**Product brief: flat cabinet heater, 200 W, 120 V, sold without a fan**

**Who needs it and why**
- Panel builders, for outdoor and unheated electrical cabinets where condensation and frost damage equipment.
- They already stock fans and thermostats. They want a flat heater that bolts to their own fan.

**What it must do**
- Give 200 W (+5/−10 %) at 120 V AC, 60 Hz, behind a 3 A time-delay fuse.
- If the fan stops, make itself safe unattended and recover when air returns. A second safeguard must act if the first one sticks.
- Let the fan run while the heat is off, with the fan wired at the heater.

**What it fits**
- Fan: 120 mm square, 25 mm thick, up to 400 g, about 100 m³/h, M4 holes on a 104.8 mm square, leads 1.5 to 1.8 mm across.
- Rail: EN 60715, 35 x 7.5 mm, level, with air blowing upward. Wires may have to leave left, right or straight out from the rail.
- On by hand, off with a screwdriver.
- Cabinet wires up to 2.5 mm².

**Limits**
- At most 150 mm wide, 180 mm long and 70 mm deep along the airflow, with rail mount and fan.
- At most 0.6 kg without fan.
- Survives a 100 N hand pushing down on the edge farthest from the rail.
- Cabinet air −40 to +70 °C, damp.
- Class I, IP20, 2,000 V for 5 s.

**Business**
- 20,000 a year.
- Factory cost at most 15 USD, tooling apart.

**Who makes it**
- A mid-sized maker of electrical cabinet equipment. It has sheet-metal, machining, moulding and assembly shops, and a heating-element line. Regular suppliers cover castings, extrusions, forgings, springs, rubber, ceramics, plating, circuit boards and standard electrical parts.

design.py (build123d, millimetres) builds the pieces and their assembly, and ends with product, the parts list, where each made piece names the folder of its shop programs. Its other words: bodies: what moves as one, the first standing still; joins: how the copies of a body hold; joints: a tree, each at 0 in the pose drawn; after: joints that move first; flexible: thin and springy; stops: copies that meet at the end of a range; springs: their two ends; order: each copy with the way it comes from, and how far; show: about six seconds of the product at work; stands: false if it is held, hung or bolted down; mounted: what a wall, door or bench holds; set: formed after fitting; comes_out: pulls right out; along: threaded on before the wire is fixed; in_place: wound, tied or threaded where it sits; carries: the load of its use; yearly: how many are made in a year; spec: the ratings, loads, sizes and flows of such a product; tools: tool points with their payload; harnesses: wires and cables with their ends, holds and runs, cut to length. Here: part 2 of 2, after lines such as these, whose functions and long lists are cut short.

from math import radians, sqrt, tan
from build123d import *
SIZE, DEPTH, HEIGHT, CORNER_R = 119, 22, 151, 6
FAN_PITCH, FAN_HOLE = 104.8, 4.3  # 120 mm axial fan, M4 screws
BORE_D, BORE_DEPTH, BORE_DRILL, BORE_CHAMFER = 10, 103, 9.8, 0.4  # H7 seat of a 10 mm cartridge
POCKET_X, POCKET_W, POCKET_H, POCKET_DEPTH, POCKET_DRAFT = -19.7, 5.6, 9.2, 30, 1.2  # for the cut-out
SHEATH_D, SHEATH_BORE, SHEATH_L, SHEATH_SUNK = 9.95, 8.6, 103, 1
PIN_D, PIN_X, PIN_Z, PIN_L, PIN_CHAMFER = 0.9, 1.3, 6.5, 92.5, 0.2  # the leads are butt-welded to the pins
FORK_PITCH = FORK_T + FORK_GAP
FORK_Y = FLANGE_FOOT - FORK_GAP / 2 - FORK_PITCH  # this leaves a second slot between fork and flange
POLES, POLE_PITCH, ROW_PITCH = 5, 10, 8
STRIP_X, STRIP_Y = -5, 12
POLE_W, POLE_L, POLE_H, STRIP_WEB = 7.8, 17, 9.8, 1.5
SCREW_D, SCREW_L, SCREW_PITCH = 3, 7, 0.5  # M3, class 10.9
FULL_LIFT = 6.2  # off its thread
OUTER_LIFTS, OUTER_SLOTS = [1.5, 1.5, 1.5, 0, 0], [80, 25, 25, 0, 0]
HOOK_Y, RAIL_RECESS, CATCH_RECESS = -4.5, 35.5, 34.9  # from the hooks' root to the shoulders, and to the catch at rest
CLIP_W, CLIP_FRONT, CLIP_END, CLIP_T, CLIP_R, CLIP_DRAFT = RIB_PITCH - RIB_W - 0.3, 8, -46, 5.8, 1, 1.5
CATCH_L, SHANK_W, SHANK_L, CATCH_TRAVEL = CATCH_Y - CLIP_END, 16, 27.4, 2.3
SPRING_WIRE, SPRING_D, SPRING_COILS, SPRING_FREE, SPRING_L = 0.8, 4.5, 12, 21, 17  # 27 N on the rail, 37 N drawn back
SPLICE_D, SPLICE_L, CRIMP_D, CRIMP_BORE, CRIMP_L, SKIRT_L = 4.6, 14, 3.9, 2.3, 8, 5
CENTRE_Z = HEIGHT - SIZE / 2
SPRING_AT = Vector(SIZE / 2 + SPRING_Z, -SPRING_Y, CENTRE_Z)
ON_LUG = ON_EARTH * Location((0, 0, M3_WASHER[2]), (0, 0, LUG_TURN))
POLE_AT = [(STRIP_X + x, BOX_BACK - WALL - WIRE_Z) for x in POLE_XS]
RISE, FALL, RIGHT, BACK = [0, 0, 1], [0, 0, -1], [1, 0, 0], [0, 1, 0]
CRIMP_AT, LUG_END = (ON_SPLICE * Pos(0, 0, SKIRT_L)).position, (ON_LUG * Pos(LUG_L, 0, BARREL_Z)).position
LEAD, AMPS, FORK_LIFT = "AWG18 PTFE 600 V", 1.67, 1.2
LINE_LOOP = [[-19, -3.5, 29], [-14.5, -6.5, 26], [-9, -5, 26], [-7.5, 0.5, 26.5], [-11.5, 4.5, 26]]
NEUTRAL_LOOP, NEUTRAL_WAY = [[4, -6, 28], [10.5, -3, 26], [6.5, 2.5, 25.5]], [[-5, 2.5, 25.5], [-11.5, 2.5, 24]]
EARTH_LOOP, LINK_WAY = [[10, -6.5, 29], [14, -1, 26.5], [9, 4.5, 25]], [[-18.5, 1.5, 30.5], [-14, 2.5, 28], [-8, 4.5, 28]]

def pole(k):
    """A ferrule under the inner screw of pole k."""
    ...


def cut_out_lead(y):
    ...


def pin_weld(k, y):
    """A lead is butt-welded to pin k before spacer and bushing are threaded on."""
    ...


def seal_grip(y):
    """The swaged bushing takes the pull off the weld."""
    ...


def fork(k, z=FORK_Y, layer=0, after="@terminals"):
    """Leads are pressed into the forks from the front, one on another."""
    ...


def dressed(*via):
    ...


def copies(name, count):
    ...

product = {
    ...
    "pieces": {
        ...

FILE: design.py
        "Clamp screw": {"folder": "clamp_screw", "material": "bolt steel 23MnB4", "finish": "zinc steel", "threads": [
            {"male": True, "d": SCREW_D, "pitch": SCREW_PITCH, "from": [0, 0, -SCREW_PITCH], "to": [0, 0, -SCREW_L]}]},
        "Label": {"folder": "label", "material": "polyester film", "finish": "#d4cfcb plastic"},
        "Rail clip": {"folder": "rail_clip", "material": "aluminium A380", "finish": "cast aluminium"},
        "Clip catch": {"folder": "clip_catch", "material": "stainless steel 304", "finish": "stainless steel", "set": True},
        "Clip spring": {"folder": "clip_spring", "material": "stainless steel 304", "finish": "stainless steel"},
        "Thermal cut-out": {"bought": "bimetal thermal cut-out 250 V 5 A, opens at 140 C, self-resetting, with one-shot thermal fuse 172 C in series, "
                                      "sleeved, 28 x 7.6 x 4, with two AWG18 PTFE leads", "finish": "white plastic", "grams": 3},
        "Splice": {"bought": "parallel crimp splice DIN 46341 A 2.5, bore 2.3, sleeved with a closed FEP shrink cap for 200 C",
                   "material": "copper", "finish": "blue plastic", "grams": 0.7},
        "Ferrule": {"bought": "wire end ferrule DIN 46228 A 1-6", "material": "copper", "finish": "tin"},
        "Earth lug": {"bought": "ring terminal DIN 46234 3-1", "material": "copper", "finish": "tin"},
        "Toothed washer": {"bought": "toothed lock washer DIN 6798 A 3.2", "material": "spring steel", "finish": "zinc steel"},
        "Earth screw": {"bought": "ISO7045 M3x8"},
        "Box washer": {"bought": "curved spring washer 3.2 x 6 x 0.4", "material": "spring steel", "finish": "zinc steel"},
        "Box screw": {"bought": "ISO7045 M3x8"},
        "Clip washer": {"bought": "toothed lock washer DIN 6798 A 4.3", "material": "spring steel", "finish": "zinc steel"},
        "Clip screw": {"bought": "ISO7380 M4x10"},
    },
    "bodies": {"frame": ["Heater body-1"], "catch": ["Clip catch-1"], **{f"screw {k + 1}": [f"Clamp screw-{k + 1}"] for k in range(POLES)}},
    "joins": [
        ["End disc-1", "Sheath-1", "weld"],
        *[[pin, "Core-1", "crimp"] for pin in copies("Terminal pin", 2)],  # swaging crushes the core onto pins and tails; its bores are drawn open
        *[["Heating coil-1", pin, "weld"] for pin in copies("Terminal pin", 2)],  # crossed-wire resistance welds at the bores' mouths
        ["Seal bushing-1", "Sheath-1", "crimp"],
        ["Heater body-1", "Sheath-1", "stake"],
        ["Thermal cut-out-1", "Heater body-1", "glue"],  # heat-conducting silicone
        ["Terminal strip-1", "Box base-1", "snap"],
        ["Box cover-1", "Box base-1", "snap"],
        ["Label-1", "Box cover-1", "glue"],
    ],
    "joints": [
        {"name": "catch", "type": "slide", "on": "frame", "moves": "catch", "at": SPRING_AT, "axis": BACK, "range": [0, CATCH_TRAVEL]},
        *[{"name": f"clamp {k + 1}", "type": "screw", "on": "frame", "moves": f"screw {k + 1}", "pitch": SCREW_PITCH,
           "at": [*POLE_AT[k], STRIP_Y - ROW_PITCH / 2], "axis": BACK, "comes_out": True,
           "range": [(lift - FULL_LIFT) * 360 / SCREW_PITCH, lift * 360 / SCREW_PITCH]} for k, lift in enumerate(OUTER_LIFTS)],
    ],
    "stops": [
        *[{"joint": "catch", "at": at, "between": ["Clip catch-1", "Rail clip-1"]} for at in (0, CATCH_TRAVEL)],
        *[{"joint": f"clamp {k + 1}", "at": lift * 360 / SCREW_PITCH, "between": [f"Clamp screw-{k + 1}", f"Terminal insert-{k + 1}"]}
          for k, lift in enumerate(OUTER_LIFTS)],
    ],
    "springs": [{"copy": "Clip spring-1", "from": ["frame", SPRING_AT], "to": ["catch", SPRING_AT - (0, SPRING_L, 0)]}],
    # The installer brings the supply to the outer row, and the fan's leads to the inner row of L2 and N2
    "harnesses": [
        {"name": "Heating circuit", "after": "Box screw-2",
         "ends": {"L": pole(1), "cut-out in": cut_out_lead(-PIN_X), "cut-out out": cut_out_lead(PIN_X),
                  "splice": {"on": "Splice-1", "drawn": "Splice-1", "by": "splice", "at": CRIMP_AT, "along": RIGHT, "after": "Splice-1"},
                  "live pin": pin_weld(2, PIN_X), "neutral pin": pin_weld(1, -PIN_X), "N": pole(2)},
         "holds": {"line fork": fork(0), "link slot": fork(1, FORK_Y + FORK_PITCH, after="Box screw-2"), "neutral fork": fork(1, layer=1),
                   "live seal": seal_grip(PIN_X), "neutral seal": seal_grip(-PIN_X)},
         "runs": [dressed("cut-out in", 33, *LINE_LOOP, "line fork"), ["line fork", 12.5, "L"],
                  dressed("cut-out out", 24, *LINK_WAY, "link slot"), ["link slot", 12.6, "splice"],
                  ["live pin", 3, "live seal", 18, "splice"],
                  ["neutral pin", 3, "neutral seal", 33, *NEUTRAL_LOOP, "neutral fork"], dressed("neutral fork", 18.5, *NEUTRAL_WAY, "N")],
         "wires": [["L", "L.1", "cut-out in.1", f"{LEAD} black", AMPS],
                   ["L switched", "cut-out out.1", "splice.1", f"{LEAD} black", AMPS],
                   ["L switched", "splice.1", "live pin.1", f"{LEAD} black", AMPS],
                   ["N", "neutral pin.1", "N.1", f"{LEAD} white", AMPS]]},
        {"name": "Earth lead", "after": "Box screw-2",
         "ends": {"lug": {"on": "Earth screw-1", "drawn": "Earth lug-1", "by": "ring M3", "at": LUG_END, "out": ON_LUG.x_axis.direction,
                          "after": "Earth screw-1"}, "PE": pole(3)},
         "holds": {"earth fork": fork(1)},
         "runs": [["lug", 36, *EARTH_LOOP, "earth fork", 10.4, "PE"]],
         "wires": [["PE", "PE.1", "lug.1", f"{LEAD} green-yellow"]]},
    ],
    "order": [
        {"put": ["Heater body-1"]},
        {"group": "element", "steps": [
            {"put": ["Core-1"]},
            {"put": ["Heating coil-1"], "in_place": "wound"},
            {"put": ["Terminal pin-1"], "from": RISE, "travel": PIN_L},  # each pin runs in the way its tail points
            {"put": ["Terminal pin-2"], "from": FALL, "travel": PIN_L},
            {"put": ["Centring bead-1"], "from": FALL, "travel": 15},
            {"put": ["Centring bead-2"], "from": RISE, "travel": 15},
            {"put": ["Spacer-1"], "from": FALL, "travel": 15},
            {"put": ["Seal bushing-1"], "from": FALL, "travel": 15}]},
        {"group": "cartridge", "steps": [
            {"put": ["Sheath-1"]},
            {"put": ["@element"], "from": FALL, "travel": SHEATH_L},
            {"put": ["Filling-1"], "in_place": "poured"},
            {"put": ["End disc-1"], "from": RISE, "travel": 5}]},  # laid on the powder; the sheath is swaged, then welded to it
        {"put": ["@cartridge"], "from": FALL, "travel": BORE_DEPTH + 5},
        {"put": ["Thermal cut-out-1"], "from": FALL, "travel": POCKET_DEPTH + 5},
        {"put": ["Splice-1"], "from": RIGHT, "travel": SPLICE_L},  # crimped and capped in the open, before the box goes on
        *[{"put": [copy], "from": FALL, "travel": 10} for copy in ("Toothed washer-1", "Earth lug-1", "Toothed washer-2")],
        {"put": ["Earth screw-1"], "from": FALL, "travel": 15},
        {"put": ["Box base-1"], "from": BACK, "travel": 25},
        {"put": copies("Box washer", 2), "from": FALL, "travel": 35},
        {"put": copies("Box screw", 2), "from": FALL, "travel": 45},  # 0.2 Nm
        {"group": "terminals", "steps": [
            {"put": ["Terminal strip-1"]},
            {"put": copies("Terminal insert", POLES), "from": RISE, "travel": POLE_L},
            {"put": copies("Ferrule", 3), "from": RISE, "travel": 10},
            {"put": copies("Clamp screw", 2 * POLES), "from": [0, -1, 0], "travel": 15}]},
        {"put": ["@terminals"], "from": [0, -1, 0], "travel": 25},  # wired in front of the box, then snapped in
        {"put": ["Box cover-1"], "from": [0, -1, 0], "travel": 25},
        {"put": ["Label-1"], "from": [0, -1, 0], "travel": 5},
        {"group": "clip", "steps": [
            {"put": ["Rail clip-1"]},
            {"put": ["Clip catch-1"], "from": BACK, "travel": SHANK_L + CATCH_L},
            {"put": ["Clip spring-1"], "from": RIGHT, "travel": 10}]},  # over the long spigot, then squeezed onto the short one
        {"put": ["@clip"], "from": RIGHT, "travel": 10},
        {"put": ["Clip washer-1"], "from": RIGHT, "travel": 15},
        {"put": ["Clip screw-1"], "from": RIGHT, "travel": 15},
    ],
    "show": [
        {"move": {"catch": CATCH_TRAVEL}, "seconds": 0.8},
        {"move": {"catch": 0}, "seconds": 0.4},
        *[{"move": {f"clamp {k + 1}": OUTER_LIFTS[k] * 360 / SCREW_PITCH}, "seconds": 1.6} for k in range(3)],
    ],
    "stands": False,
    "mounted": ["Rail clip-1"],
    "carries": [{"on": ["Heater body-1"], "newtons": 4, "way": BACK}],  # the installer's fan
    "spec": {"volts": 120, "amps": AMPS, "hz": 60, "watts": 200, "ip": 20,
             "ka": 1.5,  # cleared by the installer's 3 A time-delay fuse, not by the heater
             "cooling": "AF",  # by the installer's fan of 108 m3/h; without it the cut-out opens in 4 minutes
             "grams": 480, "size": [None, DEPTH / 2 - CLIP_END, HEIGHT], "hot": {"Heating coil-1": 300},
             "loads": [*[{"on": "Heater body-1", "newtons": 100, "way": way, "at": [-SIZE / 2, 0, CENTRE_Z]} for way in (BACK, FALL)],  # a hand on the free edge
                       {"on": "Terminal strip-1", "newtons": 100, "way": BACK, "at": [*POLE_AT[2], STRIP_Y - ROW_PITCH / 2]},  # a screwdriver
                       {"joint": "clamp 1", "newton_metres": 0.8}],
             "mates": [["Rail clip-1", "DIN foot", [SIZE / 2 + CLIP_T, RAIL_RECESS / 2 - HOOK_Y, CENTRE_Z], RIGHT], ["Heater body-1", f"holes {FAN_PITCH}"]],
             "swap": {"pull": [-1, 0, 0], "grip": "Heater body-1", "release": "catch", "live": False, "tools": True}},  # a screwdriver for the wires
}
